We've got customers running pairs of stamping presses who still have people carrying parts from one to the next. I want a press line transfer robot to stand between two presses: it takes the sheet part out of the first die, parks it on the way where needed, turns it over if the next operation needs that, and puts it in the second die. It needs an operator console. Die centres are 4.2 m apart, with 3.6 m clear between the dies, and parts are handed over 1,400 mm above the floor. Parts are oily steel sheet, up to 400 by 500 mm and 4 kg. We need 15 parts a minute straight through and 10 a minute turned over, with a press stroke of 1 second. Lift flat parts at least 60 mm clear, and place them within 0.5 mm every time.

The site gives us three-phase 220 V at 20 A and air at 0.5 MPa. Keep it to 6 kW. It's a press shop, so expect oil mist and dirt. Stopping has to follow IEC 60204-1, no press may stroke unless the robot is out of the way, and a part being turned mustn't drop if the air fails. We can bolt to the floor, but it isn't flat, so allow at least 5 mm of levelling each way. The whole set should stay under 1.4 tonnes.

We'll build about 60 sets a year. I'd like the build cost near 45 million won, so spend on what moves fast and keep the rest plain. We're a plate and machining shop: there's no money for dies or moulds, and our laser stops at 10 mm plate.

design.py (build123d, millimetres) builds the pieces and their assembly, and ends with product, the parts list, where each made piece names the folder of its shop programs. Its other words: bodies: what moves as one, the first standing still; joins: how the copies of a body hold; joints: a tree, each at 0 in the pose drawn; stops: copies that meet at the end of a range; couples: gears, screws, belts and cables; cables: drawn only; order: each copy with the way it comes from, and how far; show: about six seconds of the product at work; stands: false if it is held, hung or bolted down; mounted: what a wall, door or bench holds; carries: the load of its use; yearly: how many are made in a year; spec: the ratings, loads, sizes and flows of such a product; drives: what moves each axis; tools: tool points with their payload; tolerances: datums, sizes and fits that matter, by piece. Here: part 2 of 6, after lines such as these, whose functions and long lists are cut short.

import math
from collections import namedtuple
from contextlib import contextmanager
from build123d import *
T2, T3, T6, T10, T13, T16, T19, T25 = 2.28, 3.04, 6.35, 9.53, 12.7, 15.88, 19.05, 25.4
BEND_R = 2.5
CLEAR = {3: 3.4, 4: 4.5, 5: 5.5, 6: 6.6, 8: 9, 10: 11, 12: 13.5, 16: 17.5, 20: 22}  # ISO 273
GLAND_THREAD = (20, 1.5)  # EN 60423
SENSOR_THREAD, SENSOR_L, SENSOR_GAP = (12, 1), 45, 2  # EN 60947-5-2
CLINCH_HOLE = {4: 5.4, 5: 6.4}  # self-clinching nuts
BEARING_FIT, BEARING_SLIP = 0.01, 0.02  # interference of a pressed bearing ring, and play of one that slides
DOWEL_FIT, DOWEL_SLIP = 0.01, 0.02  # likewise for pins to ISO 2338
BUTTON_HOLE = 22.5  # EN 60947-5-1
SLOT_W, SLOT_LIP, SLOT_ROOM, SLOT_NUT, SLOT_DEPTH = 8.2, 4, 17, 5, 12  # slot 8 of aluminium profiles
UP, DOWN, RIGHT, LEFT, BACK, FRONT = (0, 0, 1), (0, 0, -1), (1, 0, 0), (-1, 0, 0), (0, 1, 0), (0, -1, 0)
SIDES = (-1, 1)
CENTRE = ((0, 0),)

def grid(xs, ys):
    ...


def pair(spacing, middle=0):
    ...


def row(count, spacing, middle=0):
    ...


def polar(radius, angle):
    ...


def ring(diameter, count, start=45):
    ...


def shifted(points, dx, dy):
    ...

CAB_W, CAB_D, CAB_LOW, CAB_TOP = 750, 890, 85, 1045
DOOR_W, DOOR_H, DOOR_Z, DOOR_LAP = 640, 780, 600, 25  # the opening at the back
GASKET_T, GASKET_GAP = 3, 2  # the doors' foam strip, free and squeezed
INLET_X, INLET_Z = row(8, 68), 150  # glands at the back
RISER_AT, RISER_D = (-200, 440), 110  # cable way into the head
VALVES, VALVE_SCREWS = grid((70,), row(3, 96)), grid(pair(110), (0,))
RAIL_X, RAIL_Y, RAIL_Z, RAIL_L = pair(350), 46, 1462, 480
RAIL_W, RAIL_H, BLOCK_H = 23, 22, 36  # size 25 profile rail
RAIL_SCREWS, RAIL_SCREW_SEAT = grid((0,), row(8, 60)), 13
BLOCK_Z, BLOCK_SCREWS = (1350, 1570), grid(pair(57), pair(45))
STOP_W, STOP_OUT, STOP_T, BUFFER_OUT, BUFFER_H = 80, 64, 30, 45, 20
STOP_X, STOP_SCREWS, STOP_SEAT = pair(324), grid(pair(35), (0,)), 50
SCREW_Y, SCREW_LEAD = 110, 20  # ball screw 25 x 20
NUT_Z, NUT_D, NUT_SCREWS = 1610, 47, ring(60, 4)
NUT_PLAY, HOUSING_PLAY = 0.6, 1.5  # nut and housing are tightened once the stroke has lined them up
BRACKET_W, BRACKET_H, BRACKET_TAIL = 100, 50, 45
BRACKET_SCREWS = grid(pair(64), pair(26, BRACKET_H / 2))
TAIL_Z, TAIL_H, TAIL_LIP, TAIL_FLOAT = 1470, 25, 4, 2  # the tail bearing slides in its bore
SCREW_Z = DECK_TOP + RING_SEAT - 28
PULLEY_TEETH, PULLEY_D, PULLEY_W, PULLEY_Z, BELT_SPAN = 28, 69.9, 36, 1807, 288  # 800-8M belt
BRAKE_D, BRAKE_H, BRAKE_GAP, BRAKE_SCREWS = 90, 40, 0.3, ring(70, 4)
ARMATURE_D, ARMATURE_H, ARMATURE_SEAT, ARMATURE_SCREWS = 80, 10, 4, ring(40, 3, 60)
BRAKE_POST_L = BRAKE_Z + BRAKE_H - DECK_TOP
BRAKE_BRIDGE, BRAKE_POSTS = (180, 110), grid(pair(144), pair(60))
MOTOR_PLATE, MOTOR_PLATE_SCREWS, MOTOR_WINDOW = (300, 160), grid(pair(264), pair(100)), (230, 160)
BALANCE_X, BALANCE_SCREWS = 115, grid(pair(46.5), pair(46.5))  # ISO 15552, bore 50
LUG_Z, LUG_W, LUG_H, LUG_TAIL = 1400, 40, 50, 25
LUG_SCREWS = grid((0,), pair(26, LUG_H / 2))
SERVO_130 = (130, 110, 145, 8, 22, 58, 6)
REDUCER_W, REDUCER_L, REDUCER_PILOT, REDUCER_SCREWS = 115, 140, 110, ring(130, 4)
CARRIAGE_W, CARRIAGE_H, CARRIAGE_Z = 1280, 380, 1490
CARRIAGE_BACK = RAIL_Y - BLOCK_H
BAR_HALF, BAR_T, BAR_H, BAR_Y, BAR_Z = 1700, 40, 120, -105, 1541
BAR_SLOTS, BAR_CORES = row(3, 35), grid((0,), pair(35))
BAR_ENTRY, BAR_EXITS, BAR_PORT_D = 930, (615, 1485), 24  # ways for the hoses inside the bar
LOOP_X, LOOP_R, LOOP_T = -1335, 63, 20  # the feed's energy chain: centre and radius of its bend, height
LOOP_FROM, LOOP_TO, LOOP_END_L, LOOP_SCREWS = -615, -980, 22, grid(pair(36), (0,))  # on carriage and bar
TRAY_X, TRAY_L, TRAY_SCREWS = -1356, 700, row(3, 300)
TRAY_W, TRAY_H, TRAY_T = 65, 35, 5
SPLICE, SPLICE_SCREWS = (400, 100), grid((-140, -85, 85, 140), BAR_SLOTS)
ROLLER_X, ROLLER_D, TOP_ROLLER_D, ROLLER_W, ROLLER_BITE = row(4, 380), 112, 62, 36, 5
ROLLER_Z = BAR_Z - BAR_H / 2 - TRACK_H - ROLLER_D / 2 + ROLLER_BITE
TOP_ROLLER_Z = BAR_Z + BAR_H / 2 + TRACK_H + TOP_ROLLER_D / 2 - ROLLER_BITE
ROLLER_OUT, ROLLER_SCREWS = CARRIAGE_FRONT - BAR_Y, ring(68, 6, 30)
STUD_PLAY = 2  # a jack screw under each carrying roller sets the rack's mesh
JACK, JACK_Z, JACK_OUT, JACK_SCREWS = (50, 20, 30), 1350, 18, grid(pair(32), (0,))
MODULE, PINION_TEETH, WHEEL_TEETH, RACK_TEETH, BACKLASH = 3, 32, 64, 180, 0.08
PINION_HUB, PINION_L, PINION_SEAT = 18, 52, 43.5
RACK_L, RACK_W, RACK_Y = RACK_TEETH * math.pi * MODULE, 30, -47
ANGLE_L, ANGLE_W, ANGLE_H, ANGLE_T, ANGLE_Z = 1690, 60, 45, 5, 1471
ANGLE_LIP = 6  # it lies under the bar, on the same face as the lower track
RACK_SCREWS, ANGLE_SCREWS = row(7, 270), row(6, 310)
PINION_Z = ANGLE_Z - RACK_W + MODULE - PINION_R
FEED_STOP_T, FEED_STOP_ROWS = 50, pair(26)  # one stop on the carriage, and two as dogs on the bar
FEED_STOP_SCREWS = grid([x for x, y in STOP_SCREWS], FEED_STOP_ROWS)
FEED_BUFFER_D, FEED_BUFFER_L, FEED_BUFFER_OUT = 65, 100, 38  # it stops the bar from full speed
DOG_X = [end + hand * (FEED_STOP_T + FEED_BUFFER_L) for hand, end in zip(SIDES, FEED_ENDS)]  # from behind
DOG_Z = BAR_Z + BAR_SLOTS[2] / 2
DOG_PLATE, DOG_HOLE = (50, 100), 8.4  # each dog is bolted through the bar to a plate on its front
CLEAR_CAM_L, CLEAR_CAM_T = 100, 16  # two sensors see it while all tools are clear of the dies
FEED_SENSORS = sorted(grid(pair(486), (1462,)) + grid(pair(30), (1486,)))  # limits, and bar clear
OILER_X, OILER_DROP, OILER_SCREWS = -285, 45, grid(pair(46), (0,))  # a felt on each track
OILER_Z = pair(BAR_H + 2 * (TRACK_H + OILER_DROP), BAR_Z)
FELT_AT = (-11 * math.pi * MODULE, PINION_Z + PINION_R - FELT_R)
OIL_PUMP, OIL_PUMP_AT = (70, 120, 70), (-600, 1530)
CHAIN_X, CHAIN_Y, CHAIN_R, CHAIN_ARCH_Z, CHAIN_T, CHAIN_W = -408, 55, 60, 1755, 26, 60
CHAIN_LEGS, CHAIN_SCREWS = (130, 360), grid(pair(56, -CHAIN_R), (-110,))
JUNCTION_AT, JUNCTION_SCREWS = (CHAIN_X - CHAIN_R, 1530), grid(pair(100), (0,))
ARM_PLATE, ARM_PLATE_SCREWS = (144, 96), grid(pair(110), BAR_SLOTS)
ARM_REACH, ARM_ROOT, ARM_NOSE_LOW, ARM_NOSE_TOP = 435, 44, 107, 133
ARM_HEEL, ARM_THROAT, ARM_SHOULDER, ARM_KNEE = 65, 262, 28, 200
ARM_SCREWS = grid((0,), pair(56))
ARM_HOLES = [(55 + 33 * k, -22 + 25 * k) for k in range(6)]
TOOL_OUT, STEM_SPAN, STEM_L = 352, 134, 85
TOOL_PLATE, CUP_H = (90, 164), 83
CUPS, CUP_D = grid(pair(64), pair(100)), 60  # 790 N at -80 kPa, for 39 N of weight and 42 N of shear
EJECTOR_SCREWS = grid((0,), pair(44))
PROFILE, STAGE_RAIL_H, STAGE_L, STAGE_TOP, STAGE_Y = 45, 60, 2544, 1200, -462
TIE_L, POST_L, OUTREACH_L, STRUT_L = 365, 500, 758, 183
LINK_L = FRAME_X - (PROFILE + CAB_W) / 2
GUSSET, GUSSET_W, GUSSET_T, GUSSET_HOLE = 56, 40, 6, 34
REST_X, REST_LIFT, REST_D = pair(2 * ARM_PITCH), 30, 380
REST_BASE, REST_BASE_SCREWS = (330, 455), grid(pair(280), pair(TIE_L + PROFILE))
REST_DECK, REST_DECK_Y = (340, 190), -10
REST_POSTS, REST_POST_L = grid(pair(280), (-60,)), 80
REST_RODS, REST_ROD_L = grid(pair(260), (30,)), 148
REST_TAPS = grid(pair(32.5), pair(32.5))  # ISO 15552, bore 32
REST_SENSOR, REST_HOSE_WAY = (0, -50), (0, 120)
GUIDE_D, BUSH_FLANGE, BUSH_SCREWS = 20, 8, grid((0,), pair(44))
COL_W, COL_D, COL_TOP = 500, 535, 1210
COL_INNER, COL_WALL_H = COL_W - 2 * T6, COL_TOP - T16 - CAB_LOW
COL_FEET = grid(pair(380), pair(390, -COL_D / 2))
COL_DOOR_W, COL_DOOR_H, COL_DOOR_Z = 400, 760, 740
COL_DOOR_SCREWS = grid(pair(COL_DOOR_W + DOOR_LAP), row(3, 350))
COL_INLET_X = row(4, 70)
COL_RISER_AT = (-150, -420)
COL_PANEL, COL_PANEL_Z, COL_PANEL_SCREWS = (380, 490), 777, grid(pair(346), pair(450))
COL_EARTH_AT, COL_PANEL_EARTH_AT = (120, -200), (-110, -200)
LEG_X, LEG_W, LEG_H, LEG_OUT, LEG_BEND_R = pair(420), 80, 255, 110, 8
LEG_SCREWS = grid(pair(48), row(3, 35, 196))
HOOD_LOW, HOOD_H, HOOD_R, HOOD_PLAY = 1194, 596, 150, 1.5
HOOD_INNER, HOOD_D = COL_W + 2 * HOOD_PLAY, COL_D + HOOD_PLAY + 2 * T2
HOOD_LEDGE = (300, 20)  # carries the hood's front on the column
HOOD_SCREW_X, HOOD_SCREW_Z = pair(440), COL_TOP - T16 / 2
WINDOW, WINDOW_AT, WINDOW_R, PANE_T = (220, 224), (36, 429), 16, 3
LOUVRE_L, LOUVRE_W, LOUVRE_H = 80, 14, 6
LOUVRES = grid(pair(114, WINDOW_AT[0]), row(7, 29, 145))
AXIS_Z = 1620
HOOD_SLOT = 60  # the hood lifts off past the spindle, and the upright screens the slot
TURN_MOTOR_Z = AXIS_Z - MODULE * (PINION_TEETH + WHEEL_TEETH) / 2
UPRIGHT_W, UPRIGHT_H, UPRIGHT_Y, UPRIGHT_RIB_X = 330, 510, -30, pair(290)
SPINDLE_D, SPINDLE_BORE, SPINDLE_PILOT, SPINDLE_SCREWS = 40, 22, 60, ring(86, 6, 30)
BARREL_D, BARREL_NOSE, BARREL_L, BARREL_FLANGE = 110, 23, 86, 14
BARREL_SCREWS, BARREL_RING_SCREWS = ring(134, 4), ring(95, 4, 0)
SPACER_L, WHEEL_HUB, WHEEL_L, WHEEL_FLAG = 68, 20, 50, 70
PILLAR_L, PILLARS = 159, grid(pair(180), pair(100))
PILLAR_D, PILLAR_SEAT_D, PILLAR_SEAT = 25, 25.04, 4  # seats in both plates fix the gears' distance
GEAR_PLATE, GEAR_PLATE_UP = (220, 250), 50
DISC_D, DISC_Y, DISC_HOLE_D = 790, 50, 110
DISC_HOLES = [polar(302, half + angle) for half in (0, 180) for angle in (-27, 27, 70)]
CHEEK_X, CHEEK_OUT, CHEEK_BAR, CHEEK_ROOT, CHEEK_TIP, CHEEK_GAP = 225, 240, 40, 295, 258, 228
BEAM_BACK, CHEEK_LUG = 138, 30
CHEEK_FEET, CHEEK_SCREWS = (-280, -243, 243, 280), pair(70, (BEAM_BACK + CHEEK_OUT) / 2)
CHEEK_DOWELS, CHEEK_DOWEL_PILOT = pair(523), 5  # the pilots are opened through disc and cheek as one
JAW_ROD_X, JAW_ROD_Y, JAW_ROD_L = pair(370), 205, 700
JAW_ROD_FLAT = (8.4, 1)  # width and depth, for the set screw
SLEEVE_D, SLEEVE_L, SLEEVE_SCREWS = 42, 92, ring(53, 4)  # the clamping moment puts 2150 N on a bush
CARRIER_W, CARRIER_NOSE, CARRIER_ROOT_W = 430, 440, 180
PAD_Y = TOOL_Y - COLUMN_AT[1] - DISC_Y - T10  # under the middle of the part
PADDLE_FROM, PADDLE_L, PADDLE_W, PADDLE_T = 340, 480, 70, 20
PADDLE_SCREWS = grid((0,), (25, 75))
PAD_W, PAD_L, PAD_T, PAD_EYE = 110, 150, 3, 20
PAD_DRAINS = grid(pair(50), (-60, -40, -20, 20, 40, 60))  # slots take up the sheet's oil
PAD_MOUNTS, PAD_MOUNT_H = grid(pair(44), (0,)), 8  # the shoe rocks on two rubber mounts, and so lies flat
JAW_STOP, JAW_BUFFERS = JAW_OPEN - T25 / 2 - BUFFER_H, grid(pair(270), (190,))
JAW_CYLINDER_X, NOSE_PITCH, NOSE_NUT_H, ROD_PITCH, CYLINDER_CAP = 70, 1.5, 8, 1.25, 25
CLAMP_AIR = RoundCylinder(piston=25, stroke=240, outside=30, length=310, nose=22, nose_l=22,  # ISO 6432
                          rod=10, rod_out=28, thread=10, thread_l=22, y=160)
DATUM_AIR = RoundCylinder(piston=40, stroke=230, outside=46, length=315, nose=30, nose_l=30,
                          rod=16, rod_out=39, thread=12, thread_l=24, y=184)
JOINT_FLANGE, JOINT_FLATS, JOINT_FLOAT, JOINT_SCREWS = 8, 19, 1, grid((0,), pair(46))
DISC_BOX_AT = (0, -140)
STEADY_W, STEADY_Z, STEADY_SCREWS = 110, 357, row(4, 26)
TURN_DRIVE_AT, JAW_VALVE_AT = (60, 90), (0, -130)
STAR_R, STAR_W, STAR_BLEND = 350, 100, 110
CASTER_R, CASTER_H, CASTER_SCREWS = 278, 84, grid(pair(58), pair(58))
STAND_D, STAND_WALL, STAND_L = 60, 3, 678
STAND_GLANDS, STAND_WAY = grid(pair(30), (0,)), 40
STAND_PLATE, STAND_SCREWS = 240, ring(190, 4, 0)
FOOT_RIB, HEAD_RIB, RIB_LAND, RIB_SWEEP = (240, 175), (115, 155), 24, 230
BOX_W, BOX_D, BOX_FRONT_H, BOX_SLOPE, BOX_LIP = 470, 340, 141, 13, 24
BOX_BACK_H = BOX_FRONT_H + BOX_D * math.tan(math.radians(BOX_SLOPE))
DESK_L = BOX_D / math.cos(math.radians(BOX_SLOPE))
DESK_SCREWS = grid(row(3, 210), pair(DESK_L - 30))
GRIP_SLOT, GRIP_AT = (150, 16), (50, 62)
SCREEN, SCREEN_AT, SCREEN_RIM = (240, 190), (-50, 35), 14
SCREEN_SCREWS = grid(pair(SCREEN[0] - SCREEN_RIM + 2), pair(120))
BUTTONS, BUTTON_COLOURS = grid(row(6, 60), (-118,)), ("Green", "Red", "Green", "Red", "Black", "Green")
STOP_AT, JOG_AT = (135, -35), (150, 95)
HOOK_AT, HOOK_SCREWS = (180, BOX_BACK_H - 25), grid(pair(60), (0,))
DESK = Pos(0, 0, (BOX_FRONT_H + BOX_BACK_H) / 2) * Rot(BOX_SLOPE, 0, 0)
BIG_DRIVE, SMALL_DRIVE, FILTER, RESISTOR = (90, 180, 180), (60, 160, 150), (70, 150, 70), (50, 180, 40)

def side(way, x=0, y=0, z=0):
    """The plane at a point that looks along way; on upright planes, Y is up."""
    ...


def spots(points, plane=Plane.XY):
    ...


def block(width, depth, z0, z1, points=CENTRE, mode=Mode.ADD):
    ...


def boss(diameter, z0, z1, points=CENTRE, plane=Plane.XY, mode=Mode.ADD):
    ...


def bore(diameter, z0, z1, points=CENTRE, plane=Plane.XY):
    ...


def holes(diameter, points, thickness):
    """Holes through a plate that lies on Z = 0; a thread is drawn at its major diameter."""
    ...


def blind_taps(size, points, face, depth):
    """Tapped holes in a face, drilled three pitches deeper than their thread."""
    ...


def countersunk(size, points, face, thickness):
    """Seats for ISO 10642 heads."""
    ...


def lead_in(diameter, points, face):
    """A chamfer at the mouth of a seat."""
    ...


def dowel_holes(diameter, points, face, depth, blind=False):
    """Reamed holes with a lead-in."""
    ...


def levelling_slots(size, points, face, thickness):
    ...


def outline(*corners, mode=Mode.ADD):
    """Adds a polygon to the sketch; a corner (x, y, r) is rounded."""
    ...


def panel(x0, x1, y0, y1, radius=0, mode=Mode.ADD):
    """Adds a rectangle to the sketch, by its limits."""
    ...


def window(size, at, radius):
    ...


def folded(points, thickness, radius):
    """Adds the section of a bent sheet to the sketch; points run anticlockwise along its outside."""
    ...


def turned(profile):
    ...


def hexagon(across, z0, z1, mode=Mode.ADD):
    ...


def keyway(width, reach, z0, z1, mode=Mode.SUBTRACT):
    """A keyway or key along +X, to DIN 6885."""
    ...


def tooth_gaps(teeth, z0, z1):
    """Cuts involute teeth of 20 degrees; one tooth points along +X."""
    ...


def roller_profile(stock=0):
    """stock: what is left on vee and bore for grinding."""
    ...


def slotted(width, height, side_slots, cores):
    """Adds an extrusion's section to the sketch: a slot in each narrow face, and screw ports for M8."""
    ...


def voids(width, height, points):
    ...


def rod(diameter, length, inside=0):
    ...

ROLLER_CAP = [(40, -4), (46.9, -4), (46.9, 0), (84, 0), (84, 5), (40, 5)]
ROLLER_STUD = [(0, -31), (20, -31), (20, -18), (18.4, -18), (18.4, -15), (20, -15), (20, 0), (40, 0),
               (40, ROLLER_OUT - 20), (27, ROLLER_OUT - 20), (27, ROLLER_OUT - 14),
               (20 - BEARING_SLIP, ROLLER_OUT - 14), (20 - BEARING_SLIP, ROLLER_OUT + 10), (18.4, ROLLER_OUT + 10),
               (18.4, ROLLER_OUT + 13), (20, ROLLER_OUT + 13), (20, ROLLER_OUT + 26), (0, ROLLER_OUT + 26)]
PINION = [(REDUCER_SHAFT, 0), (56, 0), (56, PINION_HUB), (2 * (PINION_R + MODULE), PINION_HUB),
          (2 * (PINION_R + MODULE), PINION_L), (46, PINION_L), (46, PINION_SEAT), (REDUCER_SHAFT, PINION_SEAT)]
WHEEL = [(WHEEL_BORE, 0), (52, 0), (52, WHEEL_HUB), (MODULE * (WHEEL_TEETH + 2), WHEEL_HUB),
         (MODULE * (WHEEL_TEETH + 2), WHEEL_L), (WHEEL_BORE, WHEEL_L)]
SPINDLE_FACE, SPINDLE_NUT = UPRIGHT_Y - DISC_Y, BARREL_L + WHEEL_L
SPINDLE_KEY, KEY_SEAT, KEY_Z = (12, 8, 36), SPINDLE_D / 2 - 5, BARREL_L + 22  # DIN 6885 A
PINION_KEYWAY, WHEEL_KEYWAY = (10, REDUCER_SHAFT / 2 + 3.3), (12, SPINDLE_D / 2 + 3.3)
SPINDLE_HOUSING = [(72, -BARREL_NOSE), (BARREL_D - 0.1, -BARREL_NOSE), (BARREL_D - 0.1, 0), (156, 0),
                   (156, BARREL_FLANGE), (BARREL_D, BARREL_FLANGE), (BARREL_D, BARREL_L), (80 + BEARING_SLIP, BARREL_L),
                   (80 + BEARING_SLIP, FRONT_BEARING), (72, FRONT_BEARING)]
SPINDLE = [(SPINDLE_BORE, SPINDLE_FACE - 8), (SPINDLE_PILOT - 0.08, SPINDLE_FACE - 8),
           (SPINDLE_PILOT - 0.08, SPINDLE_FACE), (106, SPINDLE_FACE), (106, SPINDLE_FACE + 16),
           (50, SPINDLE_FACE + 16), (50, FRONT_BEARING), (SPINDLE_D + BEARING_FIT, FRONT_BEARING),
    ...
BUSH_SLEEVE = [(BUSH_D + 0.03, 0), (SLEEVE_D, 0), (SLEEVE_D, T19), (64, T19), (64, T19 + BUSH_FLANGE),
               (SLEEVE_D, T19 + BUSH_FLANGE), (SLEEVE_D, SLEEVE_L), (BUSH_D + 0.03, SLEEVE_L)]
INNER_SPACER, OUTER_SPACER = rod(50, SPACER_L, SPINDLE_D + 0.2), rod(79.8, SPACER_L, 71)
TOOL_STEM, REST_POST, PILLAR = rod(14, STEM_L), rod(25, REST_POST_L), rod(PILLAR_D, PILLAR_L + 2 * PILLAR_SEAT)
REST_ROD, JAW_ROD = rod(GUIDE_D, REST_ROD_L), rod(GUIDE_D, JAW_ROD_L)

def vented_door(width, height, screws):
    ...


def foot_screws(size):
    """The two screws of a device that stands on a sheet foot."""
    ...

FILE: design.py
def make_nut_bracket():
    root = CARRIAGE_BACK - SCREW_Y
    with BuildPart() as bracket:
        with BuildSketch():
            panel(*pair(BRACKET_W), root, BRACKET_TAIL)
        extrude(amount=BRACKET_H)
        holes(NUT_D + NUT_PLAY, CENTRE, BRACKET_H)
        lead_in(NUT_D + NUT_PLAY, CENTRE, side(DOWN))
        blind_taps(6, NUT_SCREWS, side(DOWN), 15)
        blind_taps(8, BRACKET_SCREWS, side(FRONT, y=root), 18)
    return bracket.part


def make_balance_lug():
    root = CARRIAGE_BACK - SCREW_Y
    with BuildPart() as lug:
        with BuildSketch():
            panel(*pair(LUG_W), root, LUG_TAIL)
        extrude(amount=LUG_H)
        holes(CLEAR[10], CENTRE, LUG_H)
        blind_taps(8, LUG_SCREWS, side(FRONT, y=root), 18)
    return lug.part


def make_motor_plate():
    square, pilot, circle, screw = SERVO_130[:4]
    with BuildPart() as plate:
        with BuildSketch():
            RectangleRounded(*MOTOR_PLATE, 10)
            with Locations(*MOTOR_PLATE_SCREWS):
                SlotOverall(22, 9.6, rotation=90, mode=Mode.SUBTRACT)  # slots tension the belt
        extrude(amount=T10)
        holes(pilot + 0.6, CENTRE, T10)
        holes(screw, ring(circle, 4), T10)
    return plate.part


def make_brake_bridge():
    with BuildPart() as plate:
        with BuildSketch():
            RectangleRounded(*BRAKE_BRIDGE, 10)
        extrude(amount=T10)
        holes(CLEAR[8], BRAKE_POSTS, T10)
        holes(CLEAR[5], BRAKE_SCREWS, T10)
    return plate.part


def make_brake_post():
    return tapped_both_ends(rod(25, BRAKE_POST_L), 8, 16)


def carriage_screws():
    """Where the carriage is screwed to the rail blocks, and to the nut bracket and lug (x, z)."""
    short = [point for at in grid(RAIL_X, BLOCK_Z) for point in shifted(BLOCK_SCREWS, *at)]
    long = shifted(BRACKET_SCREWS, 0, NUT_Z) + shifted(LUG_SCREWS, BALANCE_X, LUG_Z)
    return short, long


def make_carriage():
    seats = ((REDUCER_PILOT, [(0, PINION_Z)]), (20, grid(ROLLER_X, (TOP_ROLLER_Z,))))
    with BuildPart() as plate:
        with BuildSketch():
            RectangleRounded(CARRIAGE_W, CARRIAGE_H, 10)
        extrude(amount=T19)
        for diameter, points in (*seats,
                                 (CLEAR[8], sum(carriage_screws(), shifted(REDUCER_SCREWS, 0, PINION_Z))),
                                 (20 + STUD_PLAY, grid(ROLLER_X, (ROLLER_Z,))),
                                 (6, [at for x in ROLLER_X for at in shifted(JACK_SCREWS, x, JACK_Z)]),
                                 (8, [FELT_AT, *[(y, x + DOG_Z) for x, y in FEED_STOP_SCREWS]]),
                                 (CLEAR[6], grid((OILER_X,), OILER_Z)),
                                 (5, [at for z in OILER_Z for at in shifted(OILER_SCREWS, OILER_X, z)]),
                                 (5, shifted(foot_screws(OIL_PUMP), *OIL_PUMP_AT)),
                                 (5, shifted(LOOP_SCREWS, LOOP_FROM, BAR_Z + 2 * LOOP_R)),
                                 (SENSOR_THREAD[0], FEED_SENSORS),
                                 (5, shifted(CHAIN_SCREWS, CHAIN_X, CHAIN_ARCH_Z)),
                                 (5, shifted(JUNCTION_SCREWS, *JUNCTION_AT))):
            holes(diameter, shifted(points, 0, -CARRIAGE_Z), T19)
        for diameter, points in seats:
            lead_in(diameter, [(x, CARRIAGE_Z - z) for x, z in points], side(DOWN))
    return plate.part


# ---- Feed -------------------------------------------------------------------------------------------------
def make_roller_stud():
    with BuildPart() as stud:
        turned(ROLLER_STUD)
        bore(7, -20, 20, [(0, 35)], side(RIGHT))  # for a tommy bar
    return stud.part


def make_roller():
    with BuildPart() as roller:
        turned(roller_profile())
        blind_taps(5, ROLLER_SCREWS, side(UP, z=ROLLER_W / 2), 10)
    return roller.part


def make_roller_cap():
    with BuildPart() as cap:
        turned(ROLLER_CAP)
        holes(CLEAR[5], ROLLER_SCREWS, 5)
    return cap.part


def make_jack_block():
    width, height, depth = JACK
    with BuildPart() as jack:
        block(width, height, 0, depth)
        holes(CLEAR[6], JACK_SCREWS, depth)
        bore(8, -height, height, [(0, JACK_OUT)], side(FRONT))
    return jack.part


def make_pinion():
    with BuildPart() as pinion:
        turned(PINION)
        tooth_gaps(PINION_TEETH, PINION_HUB, PINION_L)
        keyway(*PINION_KEYWAY, 0, PINION_L)
    return pinion.part


def make_rack():
    """Its back lies on Z = 0, and its teeth point down."""
    slope, line = math.tan(math.radians(20)), MODULE - RACK_W
    half = (math.pi * MODULE / 2 + BACKLASH) / 2
    mouth, root = half + MODULE * slope, half - 1.25 * MODULE * slope
    with BuildPart() as rack:
        block(RACK_L, RACK_W, -RACK_W, 0)
        with BuildSketch(side(FRONT)):
            with Locations(*grid(row(RACK_TEETH + 1, math.pi * MODULE), (line,))):
                Polygon((-mouth, -MODULE), (mouth, -MODULE), (root, 1.25 * MODULE), (-root, 1.25 * MODULE), align=None)
        extrude(amount=RACK_W, both=True, mode=Mode.SUBTRACT)
        blind_taps(8, grid(RACK_SCREWS, (0,)), side(UP), 13)
    return rack.part


def rack_angle_section():
    lip = BAR_Z - BAR_H / 2 - ANGLE_Z
    return [(0, 0), (ANGLE_W, 0), (ANGLE_W, ANGLE_T), (ANGLE_T, ANGLE_T), (ANGLE_T, ANGLE_H), (0, ANGLE_H),
            (0, lip), (-ANGLE_LIP, lip), (-ANGLE_LIP, lip - ANGLE_T), (0, lip - ANGLE_T)]


def make_rack_angle():
    """Its upright leg is screwed to a slot in the bar's back."""
    with BuildPart() as angle:
        with BuildSketch(side(RIGHT)):
            outline(*rack_angle_section())
        extrude(amount=ANGLE_L / 2, both=True)
        bore(CLEAR[8], -ANGLE_T, 0, grid(ANGLE_SCREWS, (BAR_Z + BAR_SLOTS[0] - ANGLE_Z,)), side(FRONT))
        holes(CLEAR[8], grid(RACK_SCREWS, (RACK_Y - BAR_Y - BAR_T / 2,)), ANGLE_T)
    return angle.part


def make_clear_cam():
    """It lies in the corner of the rack angle, under the rack's middle screw."""
    with BuildPart() as cam:
        with BuildSketch():
            panel(*pair(CLEAR_CAM_L), BAR_Y + BAR_T / 2 + ANGLE_T - RACK_Y, RACK_W / 2)
        extrude(amount=CLEAR_CAM_T)
        holes(CLEAR[8], CENTRE, CLEAR_CAM_T)
    return cam.part


def make_loop_tray():
    """The energy chain's trough; its screws go in through the outer wall."""
    screws = grid(TRAY_SCREWS, (TRAY_T + LOOP_T / 2,))
    with BuildPart() as tray:
        block(TRAY_L, TRAY_W, 0, TRAY_H)
        block(TRAY_L, TRAY_W - 2 * TRAY_T, TRAY_T, TRAY_H, mode=Mode.SUBTRACT)
        bore(CLEAR[8], 0, TRAY_W, screws, side(FRONT))
        bore(15, 0, TRAY_W, screws, side(BACK))
    return tray.part


def feed_buffer_seats():
    return [side(way, 0, hand * FEED_STOP_T / 2, FEED_BUFFER_OUT) for hand, way in zip(SIDES, (FRONT, BACK))]


def make_feed_stop():
    with BuildPart() as stop:
        block(STOP_W, FEED_STOP_T, 0, STOP_OUT)
        holes(CLEAR[8], FEED_STOP_SCREWS, STOP_OUT)
        bore(15, STOP_SEAT, STOP_OUT, FEED_STOP_SCREWS)
        for face in feed_buffer_seats():
            blind_taps(10, CENTRE, face, 15)
    return stop.part


def make_dog_plate():
    with BuildPart() as plate:
        with BuildSketch():
            RectangleRounded(*DOG_PLATE, 4)
        extrude(amount=T10)
        holes(CLEAR[8], grid((0,), BAR_SLOTS[:2]), T10)
        holes(8, grid(FEED_STOP_ROWS, BAR_SLOTS[2:]), T10)
    return plate.part


def make_bar_half():
    with BuildPart() as bar:
        with BuildSketch():
            slotted(BAR_T, BAR_H, BAR_SLOTS, BAR_CORES)
            voids(11, 21, grid((0,), BAR_SLOTS))
            voids(11, 13, grid(pair(24), [y for x, y in BAR_CORES]))
            voids(6.5, 11.5, grid(pair(28.5), pair(103.5)))
        extrude(amount=BAR_HALF)
        bore(8, BAR_HALF - 18, BAR_HALF, BAR_CORES)
        bore(BAR_PORT_D, 0, BAR_T, grid((0,), BAR_EXITS), side(RIGHT))
        bore(BAR_PORT_D, 0, BAR_T, [(0, BAR_ENTRY)], side(LEFT))
        bore(DOG_HOLE, -BAR_T, BAR_T, grid(BAR_SLOTS[::2], FEED_STOP_ROWS), side(RIGHT, z=DOG_X[1]))
    return bar.part


def make_bar_end():
    with BuildPart() as plate:
        with BuildSketch():
            RectangleRounded(BAR_T, BAR_H + 4, 3)
        extrude(amount=T6)
        holes(CLEAR[8], BAR_CORES, T6)
    return plate.part


def make_splice_plate():
    with BuildPart() as plate:
        with BuildSketch():
            RectangleRounded(*SPLICE, 4)
        extrude(amount=T10)
        holes(CLEAR[8], SPLICE_SCREWS, T10)
    return plate.part


# ---- Arms and tools ---------------------------------------------------------------------------------------
def make_arm_plate():
    with BuildPart() as plate:
        with BuildSketch():
            RectangleRounded(*ARM_PLATE, 4)
        extrude(amount=T10)
        holes(CLEAR[8], ARM_PLATE_SCREWS, T10)
        countersunk(8, ARM_SCREWS, side(DOWN), T10)
    return plate.part


def make_arm():
    """A gooseneck that reaches along X from its root face."""
    with BuildPart() as arm:
        with BuildSketch():
            outline((0, -ARM_ROOT), (ARM_HEEL, -ARM_ROOT, 30), (ARM_THROAT, ARM_NOSE_LOW, 30),
                    (ARM_REACH, ARM_NOSE_LOW, 5), (ARM_REACH, ARM_NOSE_TOP, 8), (ARM_KNEE, ARM_NOSE_TOP, 80),
                    (ARM_SHOULDER, ARM_ROOT, 30), (0, ARM_ROOT))
        extrude(amount=T25)
        holes(15, ARM_HOLES, T25)
        blind_taps(8, [(y, x) for x, y in ARM_SCREWS], side(LEFT, z=T25 / 2), 18)
        bore(CLEAR[6], -ARM_NOSE_TOP, -ARM_NOSE_LOW, grid(pair(STEM_SPAN, TOOL_OUT), (T25 / 2,)), side(FRONT))
    return arm.part


def tapped_both_ends(profile, size, depth):
    with BuildPart() as pillar:
        turned(profile)
        for face in (side(DOWN), side(UP, z=profile[-1][1])):
            blind_taps(size, CENTRE, face, depth)
    return pillar.part


def make_tool_stem():
    return tapped_both_ends(TOOL_STEM, 6, 16)


def make_tool_plate():
    with BuildPart() as plate:
        with BuildSketch():
            RectangleRounded(*TOOL_PLATE, 30)
        extrude(amount=T6)
        holes(CLEAR[6], grid((0,), pair(STEM_SPAN)), T6)
        holes(8, CUPS, T6)
        holes(4, EJECTOR_SCREWS, T6)
    return plate.part


# ---- Idle stage -------------------------------------------------------------------------------------------
def stage_profile(height, length):
    wall = 2.5
    void_w, void_h = (PROFILE - SLOT_ROOM) / 2 - 2 * wall, (height - SLOT_ROOM) / 2 - 2 * wall
    with BuildPart() as profile:
        with BuildSketch():
            slotted(PROFILE, height, (0,), CENTRE)
            voids(void_w, void_h, grid(pair(PROFILE - 2 * wall - void_w), pair(height - 2 * wall - void_h)))
        extrude(amount=length)
    return profile.part


def make_stage_rail():
    return stage_profile(STAGE_RAIL_H, STAGE_L)


def make_stage_end():
    return stage_profile(STAGE_RAIL_H, TIE_L)


def make_frame_post():
    return stage_profile(PROFILE, POST_L)


def make_frame_tie():
    return stage_profile(PROFILE, TIE_L)


def make_frame_outreach():
    return stage_profile(PROFILE, OUTREACH_L)


def make_frame_strut():
    return stage_profile(PROFILE, STRUT_L)


def make_frame_link():
    return stage_profile(PROFILE, LINK_L)


def make_rest_base():
    with BuildPart() as plate:
        with BuildSketch():
            RectangleRounded(*REST_BASE, 8)
        extrude(amount=T10)
        holes(CLEAR[8], REST_BASE_SCREWS + REST_POSTS, T10)
        holes(CLEAR[6], REST_TAPS, T10)
        holes(40, [REST_HOSE_WAY], T10)
        holes(24, [REST_SENSOR], T10)
    return plate.part


def make_rest_deck():
    with BuildPart() as plate:
        with BuildSketch():
            panel(*pair(REST_DECK[0]), *pair(REST_DECK[1], REST_DECK_Y), 12)
            window((56, 56), (0, 0), 6)
        extrude(amount=T10)
        holes(CLEAR[8], REST_POSTS, T10)
        holes(CLEAR[20], REST_RODS, T10)
        holes(24, [REST_SENSOR], T10)
        for at in REST_RODS:
            holes(5, shifted(BUSH_SCREWS, *at), T10)
    return plate.part


def make_rest_plate():
    with BuildPart() as plate:
        boss(REST_D, 0, T10)
        countersunk(8, REST_RODS, side(UP, z=T10), T10)
        countersunk(6, CENTRE, side(UP, z=T10), T10)
        holes(SENSOR_THREAD[0], [REST_SENSOR], T10)
    return plate.part


def make_rest_post():
    return tapped_both_ends(REST_POST, 8, 16)


def make_rest_rod():
    with BuildPart() as guide:
        turned(REST_ROD)
        blind_taps(8, CENTRE, side(UP, z=REST_ROD_L), 18)
    return guide.part


# ---- Turnover column --------------------------------------------------------------------------------------
def make_column_floor():
    with BuildPart() as plate:
        with BuildSketch():
            panel(*pair(COL_INNER), T10 - COL_D, -T10)
        extrude(amount=T10)
        holes(CLEAR[20], COL_FEET, T10)
        holes(5, [COL_EARTH_AT], T10)
    return plate.part


def make_column_left():
    with BuildPart() as plate:
        with BuildSketch():
            panel(*pair(COL_D), 0, COL_WALL_H)
        extrude(amount=T6)
    return plate.part


def make_column_right():
    with BuildPart() as plate:
        add(make_column_left())
        holes(CLEAR[5], shifted(COL_PANEL_SCREWS, 0, COL_PANEL_Z - CAB_LOW), T6)
    return plate.part


def make_column_front():
    with BuildPart() as plate:
        with BuildSketch():
            panel(*pair(COL_INNER), 0, COL_WALL_H)
        extrude(amount=T10)
        for x in LEG_X:
            holes(10, shifted(LEG_SCREWS, x, -CAB_LOW), T10)
    return plate.part


def make_column_back():
    with BuildPart() as plate:
        add(make_column_front())
        with BuildSketch():
            panel(*pair(COL_DOOR_W), *pair(COL_DOOR_H, COL_DOOR_Z - CAB_LOW), 10)
        extrude(amount=T10, mode=Mode.SUBTRACT)
        holes(5, shifted(COL_DOOR_SCREWS, 0, COL_DOOR_Z - CAB_LOW), T10)
        holes(GLAND_THREAD[0], grid(COL_INLET_X, (INLET_Z - CAB_LOW,)), T10)
    return plate.part


def make_column_top():
    with BuildPart() as plate:
        with BuildSketch():
            panel(*pair(COL_W), -COL_D, 0)
        extrude(amount=T16)
        holes(RISER_D, [COL_RISER_AT], T16)
        blind_taps(5, grid(HOOD_SCREW_X, (T16 / 2,)), side(BACK), 12)
    return plate.part


def make_column_door():
    return vented_door(COL_DOOR_W, COL_DOOR_H, COL_DOOR_SCREWS)


def column_panel_nuts():
    screws = shifted(foot_screws(SMALL_DRIVE), *TURN_DRIVE_AT) + shifted(VALVE_SCREWS, *JAW_VALVE_AT)
    return [*screws, COL_PANEL_EARTH_AT]


def make_column_panel():
    with BuildPart() as plate:
        with BuildSketch():
            RectangleRounded(*COL_PANEL, 5)
        extrude(amount=T3)
        holes(CLEAR[5], COL_PANEL_SCREWS, T3)
        holes(CLINCH_HOLE[5], column_panel_nuts(), T3)
    return plate.part


def make_column_leg():
    """Its back lies on Y = 0, and its toe points along -Y."""
    with BuildPart() as leg:
        with BuildSketch(side(RIGHT)):
            folded([(-LEG_OUT, 0), (0, 0), (0, LEG_H)], T6, LEG_BEND_R)
        extrude(amount=LEG_W / 2, both=True)
        fillet(leg.edges().filter_by(Axis.Z).group_by(Axis.Y)[0], 12)
        levelling_slots(10, LEG_SCREWS, side(FRONT), T6)
        holes(CLEAR[16], [(0, 28 - LEG_OUT)], T6)  # for an M16 floor anchor
    return leg.part


def make_leg_rib():
    with BuildPart() as rib:
        with BuildSketch():
            outline((10, 0), (50, 0), (50, 10), (10, LEG_H - 15), (0, LEG_H - 15), (0, 10))
        extrude(amount=T6)
    return rib.part


def make_hood_wrap():
    with BuildPart() as wrap:
        with BuildSketch(side(RIGHT)):
            folded([(HOOD_D / 2, HOOD_H), (-HOOD_D / 2, HOOD_H), (-HOOD_D / 2, 0)], T2, HOOD_R - T2)
        extrude(amount=HOOD_INNER / 2, both=True)
    return wrap.part


def louvre():
    """The form of one louvre, which opens toward -Y."""
    half_l, half_w = LOUVRE_L / 2, LOUVRE_W / 2
    with BuildPart() as form:
        with BuildSketch(side(RIGHT)):
            outline((-half_w, 0), (half_w, 0), (-half_w, LOUVRE_H))
        extrude(amount=half_l, both=True)
        with BuildSketch(side(FRONT)):
            outline((-half_l, 0), (half_l, 0), (0, half_l))
        extrude(amount=LOUVRE_W, both=True, mode=Mode.INTERSECT)
    return form.part


def make_hood_right():
    with BuildPart() as sheet:
        with BuildSketch():
            outline((-HOOD_D / 2, 0), (HOOD_D / 2, 0), (HOOD_D / 2, HOOD_H), (-HOOD_D / 2, HOOD_H, HOOD_R))
            window(WINDOW, WINDOW_AT, WINDOW_R)
        extrude(amount=T2)
        form = louvre()
        for height, mode in ((T2, Mode.ADD), (0, Mode.SUBTRACT)):
            with spots(LOUVRES, side(UP, z=height)):
                add(form, mode=mode)
    return sheet.part


def make_hood_left():
    with BuildPart() as sheet:
        mirror(make_hood_right(), Plane.YZ)
    return sheet.part


def make_hood_back():
    with BuildPart() as sheet:
        with BuildSketch():
            panel(*pair(HOOD_INNER), 0, HOOD_H - T2)
            SlotCenterToCenter(2 * (AXIS_Z - HOOD_LOW), HOOD_SLOT, rotation=90, mode=Mode.SUBTRACT)
        extrude(amount=T2)
        holes(CLEAR[5], grid(HOOD_SCREW_X, (HOOD_SCREW_Z - HOOD_LOW,)), T2)
    return sheet.part


def make_hood_ledge():
    with BuildPart() as ledge:
        block(*HOOD_LEDGE, 0, T3)
    return ledge.part


def make_window_pane():
    with BuildPart() as pane:
        with BuildSketch():
            RectangleRounded(WINDOW[0] + 30, WINDOW[1] + 30, WINDOW_R)
        extrude(amount=PANE_T)
    return pane.part

def make_upright():
    axis, half = AXIS_Z - COL_TOP, UPRIGHT_W / 2
    with BuildPart() as plate:
        with BuildSketch():
            outline((-half, 0), (half, 0), (half, UPRIGHT_H, 60), (-half, UPRIGHT_H, 60))
        extrude(amount=T19)
        holes(BARREL_D, [(0, axis)], T19)
        lead_in(BARREL_D, CENTRE, side(DOWN, y=axis))
        holes(8, shifted(BARREL_SCREWS, 0, axis), T19)
        holes(CLEAR[8], shifted(PILLARS, 0, TURN_MOTOR_Z - COL_TOP), T19)
        holes(PILLAR_SEAT_D, shifted(PILLARS, 0, TURN_MOTOR_Z - COL_TOP), PILLAR_SEAT)
    return plate.part


def make_upright_rib():
    with BuildPart() as rib:
        with BuildSketch():
            outline((0, 0), (220, 0), (220, 20), (20, UPRIGHT_H - 100), (0, UPRIGHT_H - 100))
        extrude(amount=T10)
    return rib.part


def make_spindle_housing():
    with BuildPart() as housing:
        turned(SPINDLE_HOUSING)
        holes(CLEAR[8], BARREL_SCREWS, BARREL_FLANGE)
        blind_taps(5, BARREL_RING_SCREWS, side(UP, z=BARREL_L), 12)
    return housing.part


def make_spindle_ring():
    with BuildPart() as cover:
        boss(BARREL_D + 4, 0, T6)
        holes(72, CENTRE, T6)
        holes(CLEAR[5], BARREL_RING_SCREWS, T6)
    return cover.part


def make_spindle():
    width, height, length = SPINDLE_KEY
    with BuildPart() as spindle:
        turned(SPINDLE)
        bore(8, SPINDLE_FACE, SPINDLE_FACE + 16, SPINDLE_SCREWS)
        with BuildSketch(side(RIGHT, KEY_SEAT, 0, KEY_Z)):
            SlotOverall(length, width, rotation=90)
        extrude(amount=height, mode=Mode.SUBTRACT)
    return spindle.part


def make_inner_spacer():
    with BuildPart() as spacer:
        turned(INNER_SPACER)
    return spacer.part


def make_outer_spacer():
    with BuildPart() as spacer:
        turned(OUTER_SPACER)
    return spacer.part


def make_gear_wheel():
    with BuildPart() as wheel:
        turned(WHEEL)
        tooth_gaps(WHEEL_TEETH, WHEEL_HUB, WHEEL_L)
        keyway(*WHEEL_KEYWAY, 0, WHEEL_L)
        blind_taps(8, [(WHEEL_FLAG, 0)], side(UP, z=WHEEL_L), 18)
    return wheel.part


def make_pillar():
    return tapped_both_ends(PILLAR, 8, 18)


def make_gear_plate():
    rise = AXIS_Z - TURN_MOTOR_Z
    with BuildPart() as plate:
        with BuildSketch():
            panel(*pair(GEAR_PLATE[0]), *pair(GEAR_PLATE[1], GEAR_PLATE_UP), 20)
        extrude(amount=T19)
        holes(REDUCER_PILOT, CENTRE, T19)
        lead_in(REDUCER_PILOT, CENTRE, side(DOWN))
        holes(40, [(0, rise)], T19)
        holes(CLEAR[8], REDUCER_SCREWS + PILLARS, T19)
        bore(PILLAR_SEAT_D, T19 - PILLAR_SEAT, T19, PILLARS)
        holes(SENSOR_THREAD[0], grid(pair(2 * WHEEL_FLAG), (rise,)), T19)
    return plate.part


def disc_screws():
    """Where the cheeks are screwed and pinned to the disc, and where the steady is screwed, seen from the stage."""
    cheeks = pair(2 * CHEEK_X + T13)
    steady = shifted(grid(STEADY_SCREWS, (STEADY_Z,)), -JAW_CYLINDER_X, 0)
    return grid(cheeks, CHEEK_FEET), grid(cheeks, CHEEK_DOWELS), steady


def make_disc():
    cheeks, dowels, steady = disc_screws()
    with BuildPart() as disc:
        boss(DISC_D, 0, T10)
        holes(DISC_HOLE_D, DISC_HOLES, T10)
        holes(SPINDLE_PILOT, CENTRE, T10)
        lead_in(SPINDLE_PILOT, CENTRE, side(DOWN))
        holes(CLEAR[8], SPINDLE_SCREWS, T10)
        holes(CLEAR[6], steady, T10)
        countersunk(6, cheeks, side(DOWN), T10)
        dowel_holes(6 + DOWEL_SLIP, dowels, side(UP, z=T10), T10)
        holes(5, shifted(JUNCTION_SCREWS, *DISC_BOX_AT), T10)
    return disc.part


def make_cheek():
    """A bow that stands out from the disc along X."""
    throat, lug = CHEEK_OUT - CHEEK_BAR, CHEEK_LUG / 2
    with BuildPart() as cheek:
        with BuildSketch():
            outline((0, -CHEEK_ROOT), (CHEEK_OUT, -CHEEK_TIP, 70), (CHEEK_OUT, CHEEK_TIP, 70), (0, CHEEK_ROOT),
                    (0, CHEEK_GAP), (throat, CHEEK_GAP, 45), (throat, lug, 12), (BEAM_BACK, lug, 6),
                    (BEAM_BACK, -lug, 6), (throat, -lug, 12), (throat, -CHEEK_GAP, 45), (0, -CHEEK_GAP))
        extrude(amount=T13)
        holes(CLEAR[8], grid(CHEEK_SCREWS, (0,)), T13)
        blind_taps(6, grid(CHEEK_FEET, (T13 / 2,)), side(LEFT), 13)
        dowel_holes(6 - DOWEL_FIT, grid(CHEEK_DOWELS, (T13 / 2,)), side(LEFT), 14, blind=True)
    return cheek.part


def make_jaw_beam():
    with BuildPart() as beam:
        with BuildSketch():
            panel(-CHEEK_X, CHEEK_X, BEAM_BACK, CHEEK_OUT)
        extrude(amount=T25)
        holes(GUIDE_D, grid(JAW_ROD_X, (JAW_ROD_Y,)), T25)
        lead_in(GUIDE_D, grid(JAW_ROD_X, (JAW_ROD_Y,)), side(UP, z=T25))
        for hand, cylinder in zip(SIDES, (CLAMP_AIR, DATUM_AIR)):
            holes(cylinder.nose, [(hand * JAW_CYLINDER_X, cylinder.y)], T25)
        holes(8, JAW_BUFFERS, T25)
        bore(8, JAW_ROD_Y, CHEEK_OUT, grid(JAW_ROD_X, (T25 / 2,)), side(BACK))
        for hand, way in zip(SIDES, (LEFT, RIGHT)):
            blind_taps(8, [(hand * y, T25 / 2) for y in CHEEK_SCREWS], side(way, hand * CHEEK_X), 15)
    return beam.part


def make_jaw_rod():
    width, depth = JAW_ROD_FLAT
    with BuildPart() as guide:
        turned(JAW_ROD)
        block(GUIDE_D, 2 * depth, *pair(width, JAW_ROD_L / 2), [(0, GUIDE_D / 2)], Mode.SUBTRACT)
    return guide.part


def make_jaw_carrier():
    """It serves both jaws, and is slotted and tapped for the floating joint of either piston rod."""
    half = [(CARRIER_W / 2, BEAM_BACK, 12), (CARRIER_W / 2, CHEEK_OUT + 5, 12),
            (CARRIER_ROOT_W / 2, CHEEK_OUT + 25, 60), (PADDLE_W / 2, CARRIER_NOSE, 12)]
    near, far = pair(DATUM_AIR.outside + 10, JAW_CYLINDER_X)  # a notch passes the other jaw's cylinder and its valves
    deep = DATUM_AIR.y + (far - near) / 2
    notch = [(near, BEAM_BACK), (near, deep, 12), (far, deep, 12), (far, BEAM_BACK)]
    (left, right), end = pair(JOINT_FLATS + 2 * JOINT_FLOAT, -JAW_CYLINDER_X), DATUM_AIR.y + 14
    slot = [(left, BEAM_BACK), (left, end, 9), (right, end, 9), (right, BEAM_BACK)]
    with BuildPart() as carrier:
        with BuildSketch():
            outline(*half, *[(-x, y, r) for x, y, r in half[::-1]], *slot, *notch)
        extrude(amount=T19)
        holes(SLEEVE_D + 0.5, grid(JAW_ROD_X, (JAW_ROD_Y,)), T19)
        holes(CLEAR[6], shifted(PADDLE_SCREWS, 0, PADDLE_FROM), T19)
        for cylinder in (CLAMP_AIR, DATUM_AIR):
            holes(5, shifted([(y, x) for x, y in JOINT_SCREWS], -JAW_CYLINDER_X, cylinder.y), T19)
        for x in JAW_ROD_X:
            holes(5, shifted(SLEEVE_SCREWS, x, JAW_ROD_Y), T19)
    return carrier.part


def make_bush_sleeve():
    with BuildPart() as sleeve:
        turned(BUSH_SLEEVE)
        bore(CLEAR[5], T19, T19 + BUSH_FLANGE, SLEEVE_SCREWS)
    return sleeve.part


def make_steady():
    """Holds the tail of the upper cylinder."""
    half = STEADY_W / 2
    with BuildPart() as steady:
        with BuildSketch():
            outline((-half, 0), (half, 0), (half, 40, 20), (24, DATUM_AIR.y + 25, 15),
                    (-24, DATUM_AIR.y + 25, 15), (-half, 40, 20))
        extrude(amount=T13)
        holes(DATUM_AIR.nose + 0.5, [(0, DATUM_AIR.y)], T13)
        blind_taps(6, grid(STEADY_SCREWS, (T13 / 2,)), side(FRONT), 13)
    return steady.part


def make_paddle():
    with BuildPart() as paddle:
        with BuildSketch():
            panel(*pair(PADDLE_W), 0, PADDLE_L)
        extrude(amount=PADDLE_T)
        holes(6, PADDLE_SCREWS, PADDLE_T)
        holes(CLEAR[6], shifted(PAD_MOUNTS, 0, PAD_Y - PADDLE_FROM), PADDLE_T)
        holes(SENSOR_THREAD[0], [(0, PAD_Y - PADDLE_FROM)], PADDLE_T)
    return paddle.part


def make_pad_shoe():
    with BuildPart() as shoe:
        with BuildSketch():
            RectangleRounded(PAD_W, PAD_L, 15)
        extrude(amount=T6)
        holes(PAD_EYE, CENTRE, T6)
        holes(6, PAD_MOUNTS, T6)
    return shoe.part


def make_paddle_pad():
    with BuildPart() as pad:
        with BuildSketch():
            RectangleRounded(PAD_W, PAD_L, 15)
            with Locations(*PAD_DRAINS):
                SlotOverall(42, 4, mode=Mode.SUBTRACT)
        extrude(amount=PAD_T)
        holes(PAD_EYE, CENTRE, PAD_T)
    return pad.part


# ---- Console ----------------------------------------------------------------------------------------------
def caster_places():
    return [Rot(0, 0, 45 + 90 * k) * Pos(CASTER_R, 0) for k in range(4)]


def make_console_base():
    with BuildPart() as star:
        with BuildSketch() as plan:
            for angle in (45, -45):
                SlotOverall(2 * STAR_R, STAR_W, rotation=angle)
            fillet(plan.vertices().sort_by_distance((0, 0, 0))[:4], STAR_BLEND)
        extrude(amount=T10)
        holes(GLAND_THREAD[0], STAND_GLANDS, T10)
        for at in caster_places():
            bore(CLEAR[6], 0, T10, CASTER_SCREWS, Plane(at))
    return star.part


def make_console_post():
    with BuildPart() as tube:
        boss(STAND_D, 0, STAND_L)
        bore(STAND_D - 2 * STAND_WALL, 0, STAND_L)
    return tube.part


def swept_rib(reach, height):
    """A rib with a hollow back, between the post and a plate."""
    with BuildPart() as rib:
        with BuildSketch():
            with BuildLine():
                Polyline((RIB_LAND, height), (0, height), (0, 0), (reach, 0), (reach, 8))
                RadiusArc((reach, 8), (RIB_LAND, height), RIB_SWEEP)
            make_face()
        extrude(amount=T6)
    return rib.part


def make_foot_rib():
    return swept_rib(*FOOT_RIB)


def make_head_rib():
    return swept_rib(*HEAD_RIB)


def make_console_plate():
    with BuildPart() as plate:
        with BuildSketch():
            RectangleRounded(STAND_PLATE, STAND_PLATE, 20)
        extrude(amount=T6)
        holes(STAND_WAY, CENTRE, T6)
        holes(5, STAND_SCREWS, T6)
    return plate.part


def make_console_tray():
    run, rise = polar(BOX_LIP, BOX_SLOPE)
    front, back = pair(BOX_D)
    with BuildPart() as tray:
        with BuildSketch(side(RIGHT)):
            folded([(front + run, BOX_FRONT_H + rise), (front, BOX_FRONT_H), (front, 0),
                    (back, 0), (back, BOX_BACK_H), (back - run, BOX_BACK_H - rise)], T2, BEND_R)
        extrude(amount=BOX_W / 2 - T2, both=True)
        holes(STAND_WAY, CENTRE, T2)
        holes(CLEAR[5], STAND_SCREWS, T2)
        bore(CLINCH_HOLE[4], -2 * T2, T2, DESK_SCREWS, Plane(DESK))
        bore(CLINCH_HOLE[5], back - T2, back, shifted(HOOK_SCREWS, *HOOK_AT), side(BACK))
    return tray.part


def make_console_side():
    front, back = pair(BOX_D)
    with BuildPart() as sheet:
        with BuildSketch():
            outline((front, 0, BEND_R + T2), (back, 0, BEND_R + T2), (back, BOX_BACK_H), (front, BOX_FRONT_H))
            with Locations(GRIP_AT):
                SlotOverall(*GRIP_SLOT, mode=Mode.SUBTRACT)
        extrude(amount=T2)
    return sheet.part


def make_console_desk():
    with BuildPart() as sheet:
        with BuildSketch():
            RectangleRounded(BOX_W - 2 * T2, DESK_L - 4, 3)
            window([size - 2 * SCREEN_RIM + 1 for size in SCREEN], SCREEN_AT, 1)
        extrude(amount=T2)
        holes(BUTTON_HOLE, [*BUTTONS, STOP_AT, JOG_AT], T2)
        holes(CLEAR[4], DESK_SCREWS + shifted(SCREEN_SCREWS, *SCREEN_AT), T2)
    return sheet.part


# ---- Standard parts ---------------------------------------------------------------------------------------
SOCKET_HEADS = {3: (5.5, 2.5), 4: (7, 3), 5: (8.5, 4), 6: (10, 5), 8: (13, 6), 10: (16, 8), 12: (18, 10)}  # head, key
BUTTON_HEADS = {4: (7.6, 2.2, 2.5), 5: (9.5, 2.75, 3), 6: (10.5, 3.3, 4)}  # head, height, key
NUT_FLATS = {4: 7, 6: 10, 8: 13, 10: 16, 12: 18, 16: 24, 20: 30, 22: 32, 30: 41}
BOLT_HEADS = {8: 5.3, 16: 10}


def make_cap_screw(size, length):
    head, key = SOCKET_HEADS[size]
    with BuildPart() as screw:
        boss(size, -length, 0)
        boss(head, 0, size)
        hexagon(key, 0.45 * size, size, Mode.SUBTRACT)
    return screw.part


def make_button_screw(size, length):
    head, height, key = BUTTON_HEADS[size]
    with BuildPart() as screw:
        turned([(0, -length), (size, -length), (size, 0), (head, 0), (0.9 * head, 0.4 * height),
                (0.5 * head, height), (0, height)])
        hexagon(key, 0.4 * height, height, Mode.SUBTRACT)
    return screw.part


def make_flat_screw(size, length):
    with BuildPart() as screw:
        turned([(0, -length), (size, -length), (size, -0.62 * size), (2.24 * size, 0), (0, 0)])
        hexagon(size / 2 + 1, -0.4 * size, 0, Mode.SUBTRACT)
    return screw.part


def make_set_screw(size, length):
    with BuildPart() as screw:
        boss(size, -length, 0)
        hexagon(size / 2, -size / 2, 0, Mode.SUBTRACT)
    return screw.part


def make_hex_bolt(size, length):
    with BuildPart() as bolt:
        boss(size, -length, 0)
        hexagon(NUT_FLATS[size], 0, BOLT_HEADS[size])
    return bolt.part


def make_dowel(size, length):
    with BuildPart() as pin:
        turned(rod(size, length))
    return pin.part


def make_clinch_nut(size, body):
    with BuildPart() as nut:
        boss(CLINCH_HOLE[size], -0.9, 0)
        boss(body, 0, 2)
        bore(size, -1, 2)
    return nut.part


def make_nut(size, height):
    with BuildPart() as nut:
        hexagon(NUT_FLATS[size], 0, height)
        bore(size, 0, height)
    return nut.part


def make_ring(inside, outside, height):
    """A washer, or one ring of a bearing."""
    with BuildPart() as plain:
        boss(outside, 0, height)
        bore(inside, 0, height)
    return plain.part


def make_spindle_nut():
    with BuildPart() as nut:
        turned([(SPINDLE_D, 0), (50, 0), (58, 2.5), (58, 9), (SPINDLE_D, 9)])
        block(6, 6, 0, 9, ring(59, 4, 0), Mode.SUBTRACT)
    return nut.part


def make_slot_nut(size):
    """Z = 0 is the face of the profile."""
    with BuildPart() as nut:
        block(22, SLOT_ROOM - 1, -SLOT_LIP - SLOT_NUT, -SLOT_LIP)
        block(22, SLOT_W - 0.3, -SLOT_LIP, -1)
        bore(size, -SLOT_DEPTH, 0)
    return nut.part


def make_standoff(size, across, length, stud=0):
    with BuildPart() as post:
        hexagon(across, 0, length)
        bore(size, 2 if stud else 0, length)
        if stud:
            boss(size, -stud, 0)
    return post.part


def make_key():
    width, height, length = SPINDLE_KEY
    with BuildPart() as key:
        with BuildSketch():
            SlotOverall(length, width, rotation=90)
        extrude(amount=height)
    return key.part


def make_gusset():
    """Its legs lie on Z = 0 and X = 0."""
    with BuildPart() as gusset:
        with BuildSketch(side(FRONT)):
            with BuildLine():
                Polyline((GUSSET_T, GUSSET), (0, GUSSET), (0, 0), (GUSSET, 0), (GUSSET, GUSSET_T))
                RadiusArc((GUSSET, GUSSET_T), (GUSSET_T, GUSSET), 75)
            make_face()
        extrude(amount=GUSSET_W / 2, both=True)
        block(GUSSET, GUSSET_W - 8, GUSSET_T, GUSSET, [(GUSSET_T + GUSSET / 2, 0)], Mode.SUBTRACT)
        holes(CLEAR[8], [(GUSSET_HOLE, 0)], GUSSET_T)
        bore(CLEAR[8], 0, GUSSET_T, [(0, GUSSET_HOLE)], side(RIGHT))
    return gusset.part


def make_end_cap(height):
    with BuildPart() as cap:
        with BuildSketch():
            RectangleRounded(PROFILE, height, 3)
        extrude(amount=4)
        boss(6.88, -10, 0)  # a ribbed peg
    return cap.part


def make_levelling_foot():
    with BuildPart() as foot:
        turned([(0, 0), (90, 0), (90, 10), (70, 18), (36, 24), (20, 24), (20, 125), (0, 125)])
        hexagon(NUT_FLATS[20], 24, 40)
    return foot.part


def make_buffer():
    with BuildPart() as buffer:
        turned([(0, -12), (8, -12), (8, 0), (30, 0), (30, BUFFER_H - 5), (24, BUFFER_H), (0, BUFFER_H)])
    return buffer.part


def make_feed_buffer():
    with BuildPart() as buffer:
        turned([(0, -12), (10, -12), (10, 0), (FEED_BUFFER_D, 0), (FEED_BUFFER_D, FEED_BUFFER_L - 5),
                (FEED_BUFFER_D - 10, FEED_BUFFER_L), (0, FEED_BUFFER_L)])
    return buffer.part


def make_pad_mount():
    with BuildPart() as mount:
        boss(25, 0, PAD_MOUNT_H)
        boss(6, -28, PAD_MOUNT_H + 6)
    return mount.part


def make_gasket(width, height, screws):
    with BuildPart() as strip:
        with BuildSketch():
            RectangleRounded(width + 2 * DOOR_LAP - 5, height + 2 * DOOR_LAP - 5, 8)
            Rectangle(width + 5, height + 5, mode=Mode.SUBTRACT)
        extrude(amount=GASKET_T)
        holes(CLEAR[5], screws, GASKET_T)
    return strip.part


# ---- Bought guides and drives -----------------------------------------------------------------------------
def rail_section(play):
    half = [(RAIL_W / 2, 0), (RAIL_W / 2, 8), (RAIL_W / 2 - 3, 11), (RAIL_W / 2 - 3, 14), (RAIL_W / 2, 17),
            (RAIL_W / 2, RAIL_H + play)]
    outline(*[(x + play, z) for x, z in half], *[(-x - play, z) for x, z in half[::-1]])


def make_lift_rail():
    with BuildPart() as rail:
        with BuildSketch(side(FRONT)):
            rail_section(0)
        extrude(amount=RAIL_L / 2, both=True)
        holes(7, RAIL_SCREWS, RAIL_H)
        bore(11, RAIL_SCREW_SEAT, RAIL_H, RAIL_SCREWS)
    return rail.part


def make_rail_block():
    with BuildPart() as runner:
        block(48, 84, 5.5, BLOCK_H - 1)
        block(70, 58, BLOCK_H - 14, BLOCK_H)
        with BuildSketch(side(FRONT)):
            rail_section(0.03)
        extrude(amount=RAIL_L, both=True, mode=Mode.SUBTRACT)
        bore(8, BLOCK_H - 14, BLOCK_H, BLOCK_SCREWS)
    return runner.part


def make_ball_screw():
    """Z = 0 is the shoulder under the fixed bearings."""
    tail, seat = TAIL_Z + TAIL_H - TAIL_FLOAT - SCREW_Z, PULLEY_Z - SCREW_Z
    top, journal = seat + PULLEY_W - 1, 20 + BEARING_FIT
    with BuildPart() as screw:
        turned([(0, tail - 16), (journal, tail - 16), (journal, tail), (25, tail), (25, 0), (journal, 0), (journal, 26),
                (20, 27), (20, seat), (15, seat), (15, top), (0, top)])
        keyway(5, 9.5, seat + 1, top - 1, Mode.ADD)
        bore(5, top - 12.5, top)  # DIN 332 D; it leaves 2 mm under the keyseat
    return screw.part


def make_ball_nut():
    with BuildPart() as nut:
        turned([(25.06, -12), (74, -12), (74, 0), (NUT_D, 0), (NUT_D, 58), (25.06, 58)])
        bore(CLEAR[6], -12, 0, NUT_SCREWS)
    return nut.part


def make_pulley(shaft, key, hub=0, taps=()):
    with BuildPart() as pulley:
        boss(44, -hub, PULLEY_W)
        boss(PULLEY_D, 0, PULLEY_W)
        bore(5, 0, PULLEY_W, ring(PULLEY_D - 2, PULLEY_TEETH))
        for z in (3, PULLEY_W - 4.5):
            boss(PULLEY_D + 6, z, z + 1.5)
        bore(shaft, -hub, PULLEY_W)
        keyway(key, shaft / 2 + 2.8, -hub, PULLEY_W)
        if taps:
            bore(5, PULLEY_W - 14, PULLEY_W, taps)
    return pulley.part


def make_screw_brake():
    """Z = 0 is its face toward the armature."""
    with BuildPart() as brake:
        boss(BRAKE_D, 0, BRAKE_H)
        bore(24, 0, BRAKE_H)
        bore(5, BRAKE_H - 14, BRAKE_H, BRAKE_SCREWS)
    return brake.part


def make_brake_armature():
    """It is screwed to the pulley's face, round the screw that holds the pulley."""
    with BuildPart() as armature:
        boss(ARMATURE_D, 0, ARMATURE_H)
        bore(24, 0, ARMATURE_H)
        holes(CLEAR[5], ARMATURE_SCREWS, ARMATURE_H)
        bore(10, ARMATURE_SEAT, ARMATURE_H, ARMATURE_SCREWS)
    return armature.part


def make_belt():
    with BuildPart() as belt:
        with BuildSketch():
            SlotCenterToCenter(BELT_SPAN, PULLEY_D + 5, rotation=90)
            SlotCenterToCenter(BELT_SPAN, PULLEY_D, rotation=90, mode=Mode.SUBTRACT)
        extrude(amount=12.5, both=True)
    return belt.part


def servo_plugs(flange, length):
    """The ends of the power plug and the encoder plug."""
    return [(-flange[0] / 2 - 40, 0, 75 - length), (-flange[0] / 2 - 25, 0, 20 - length)]
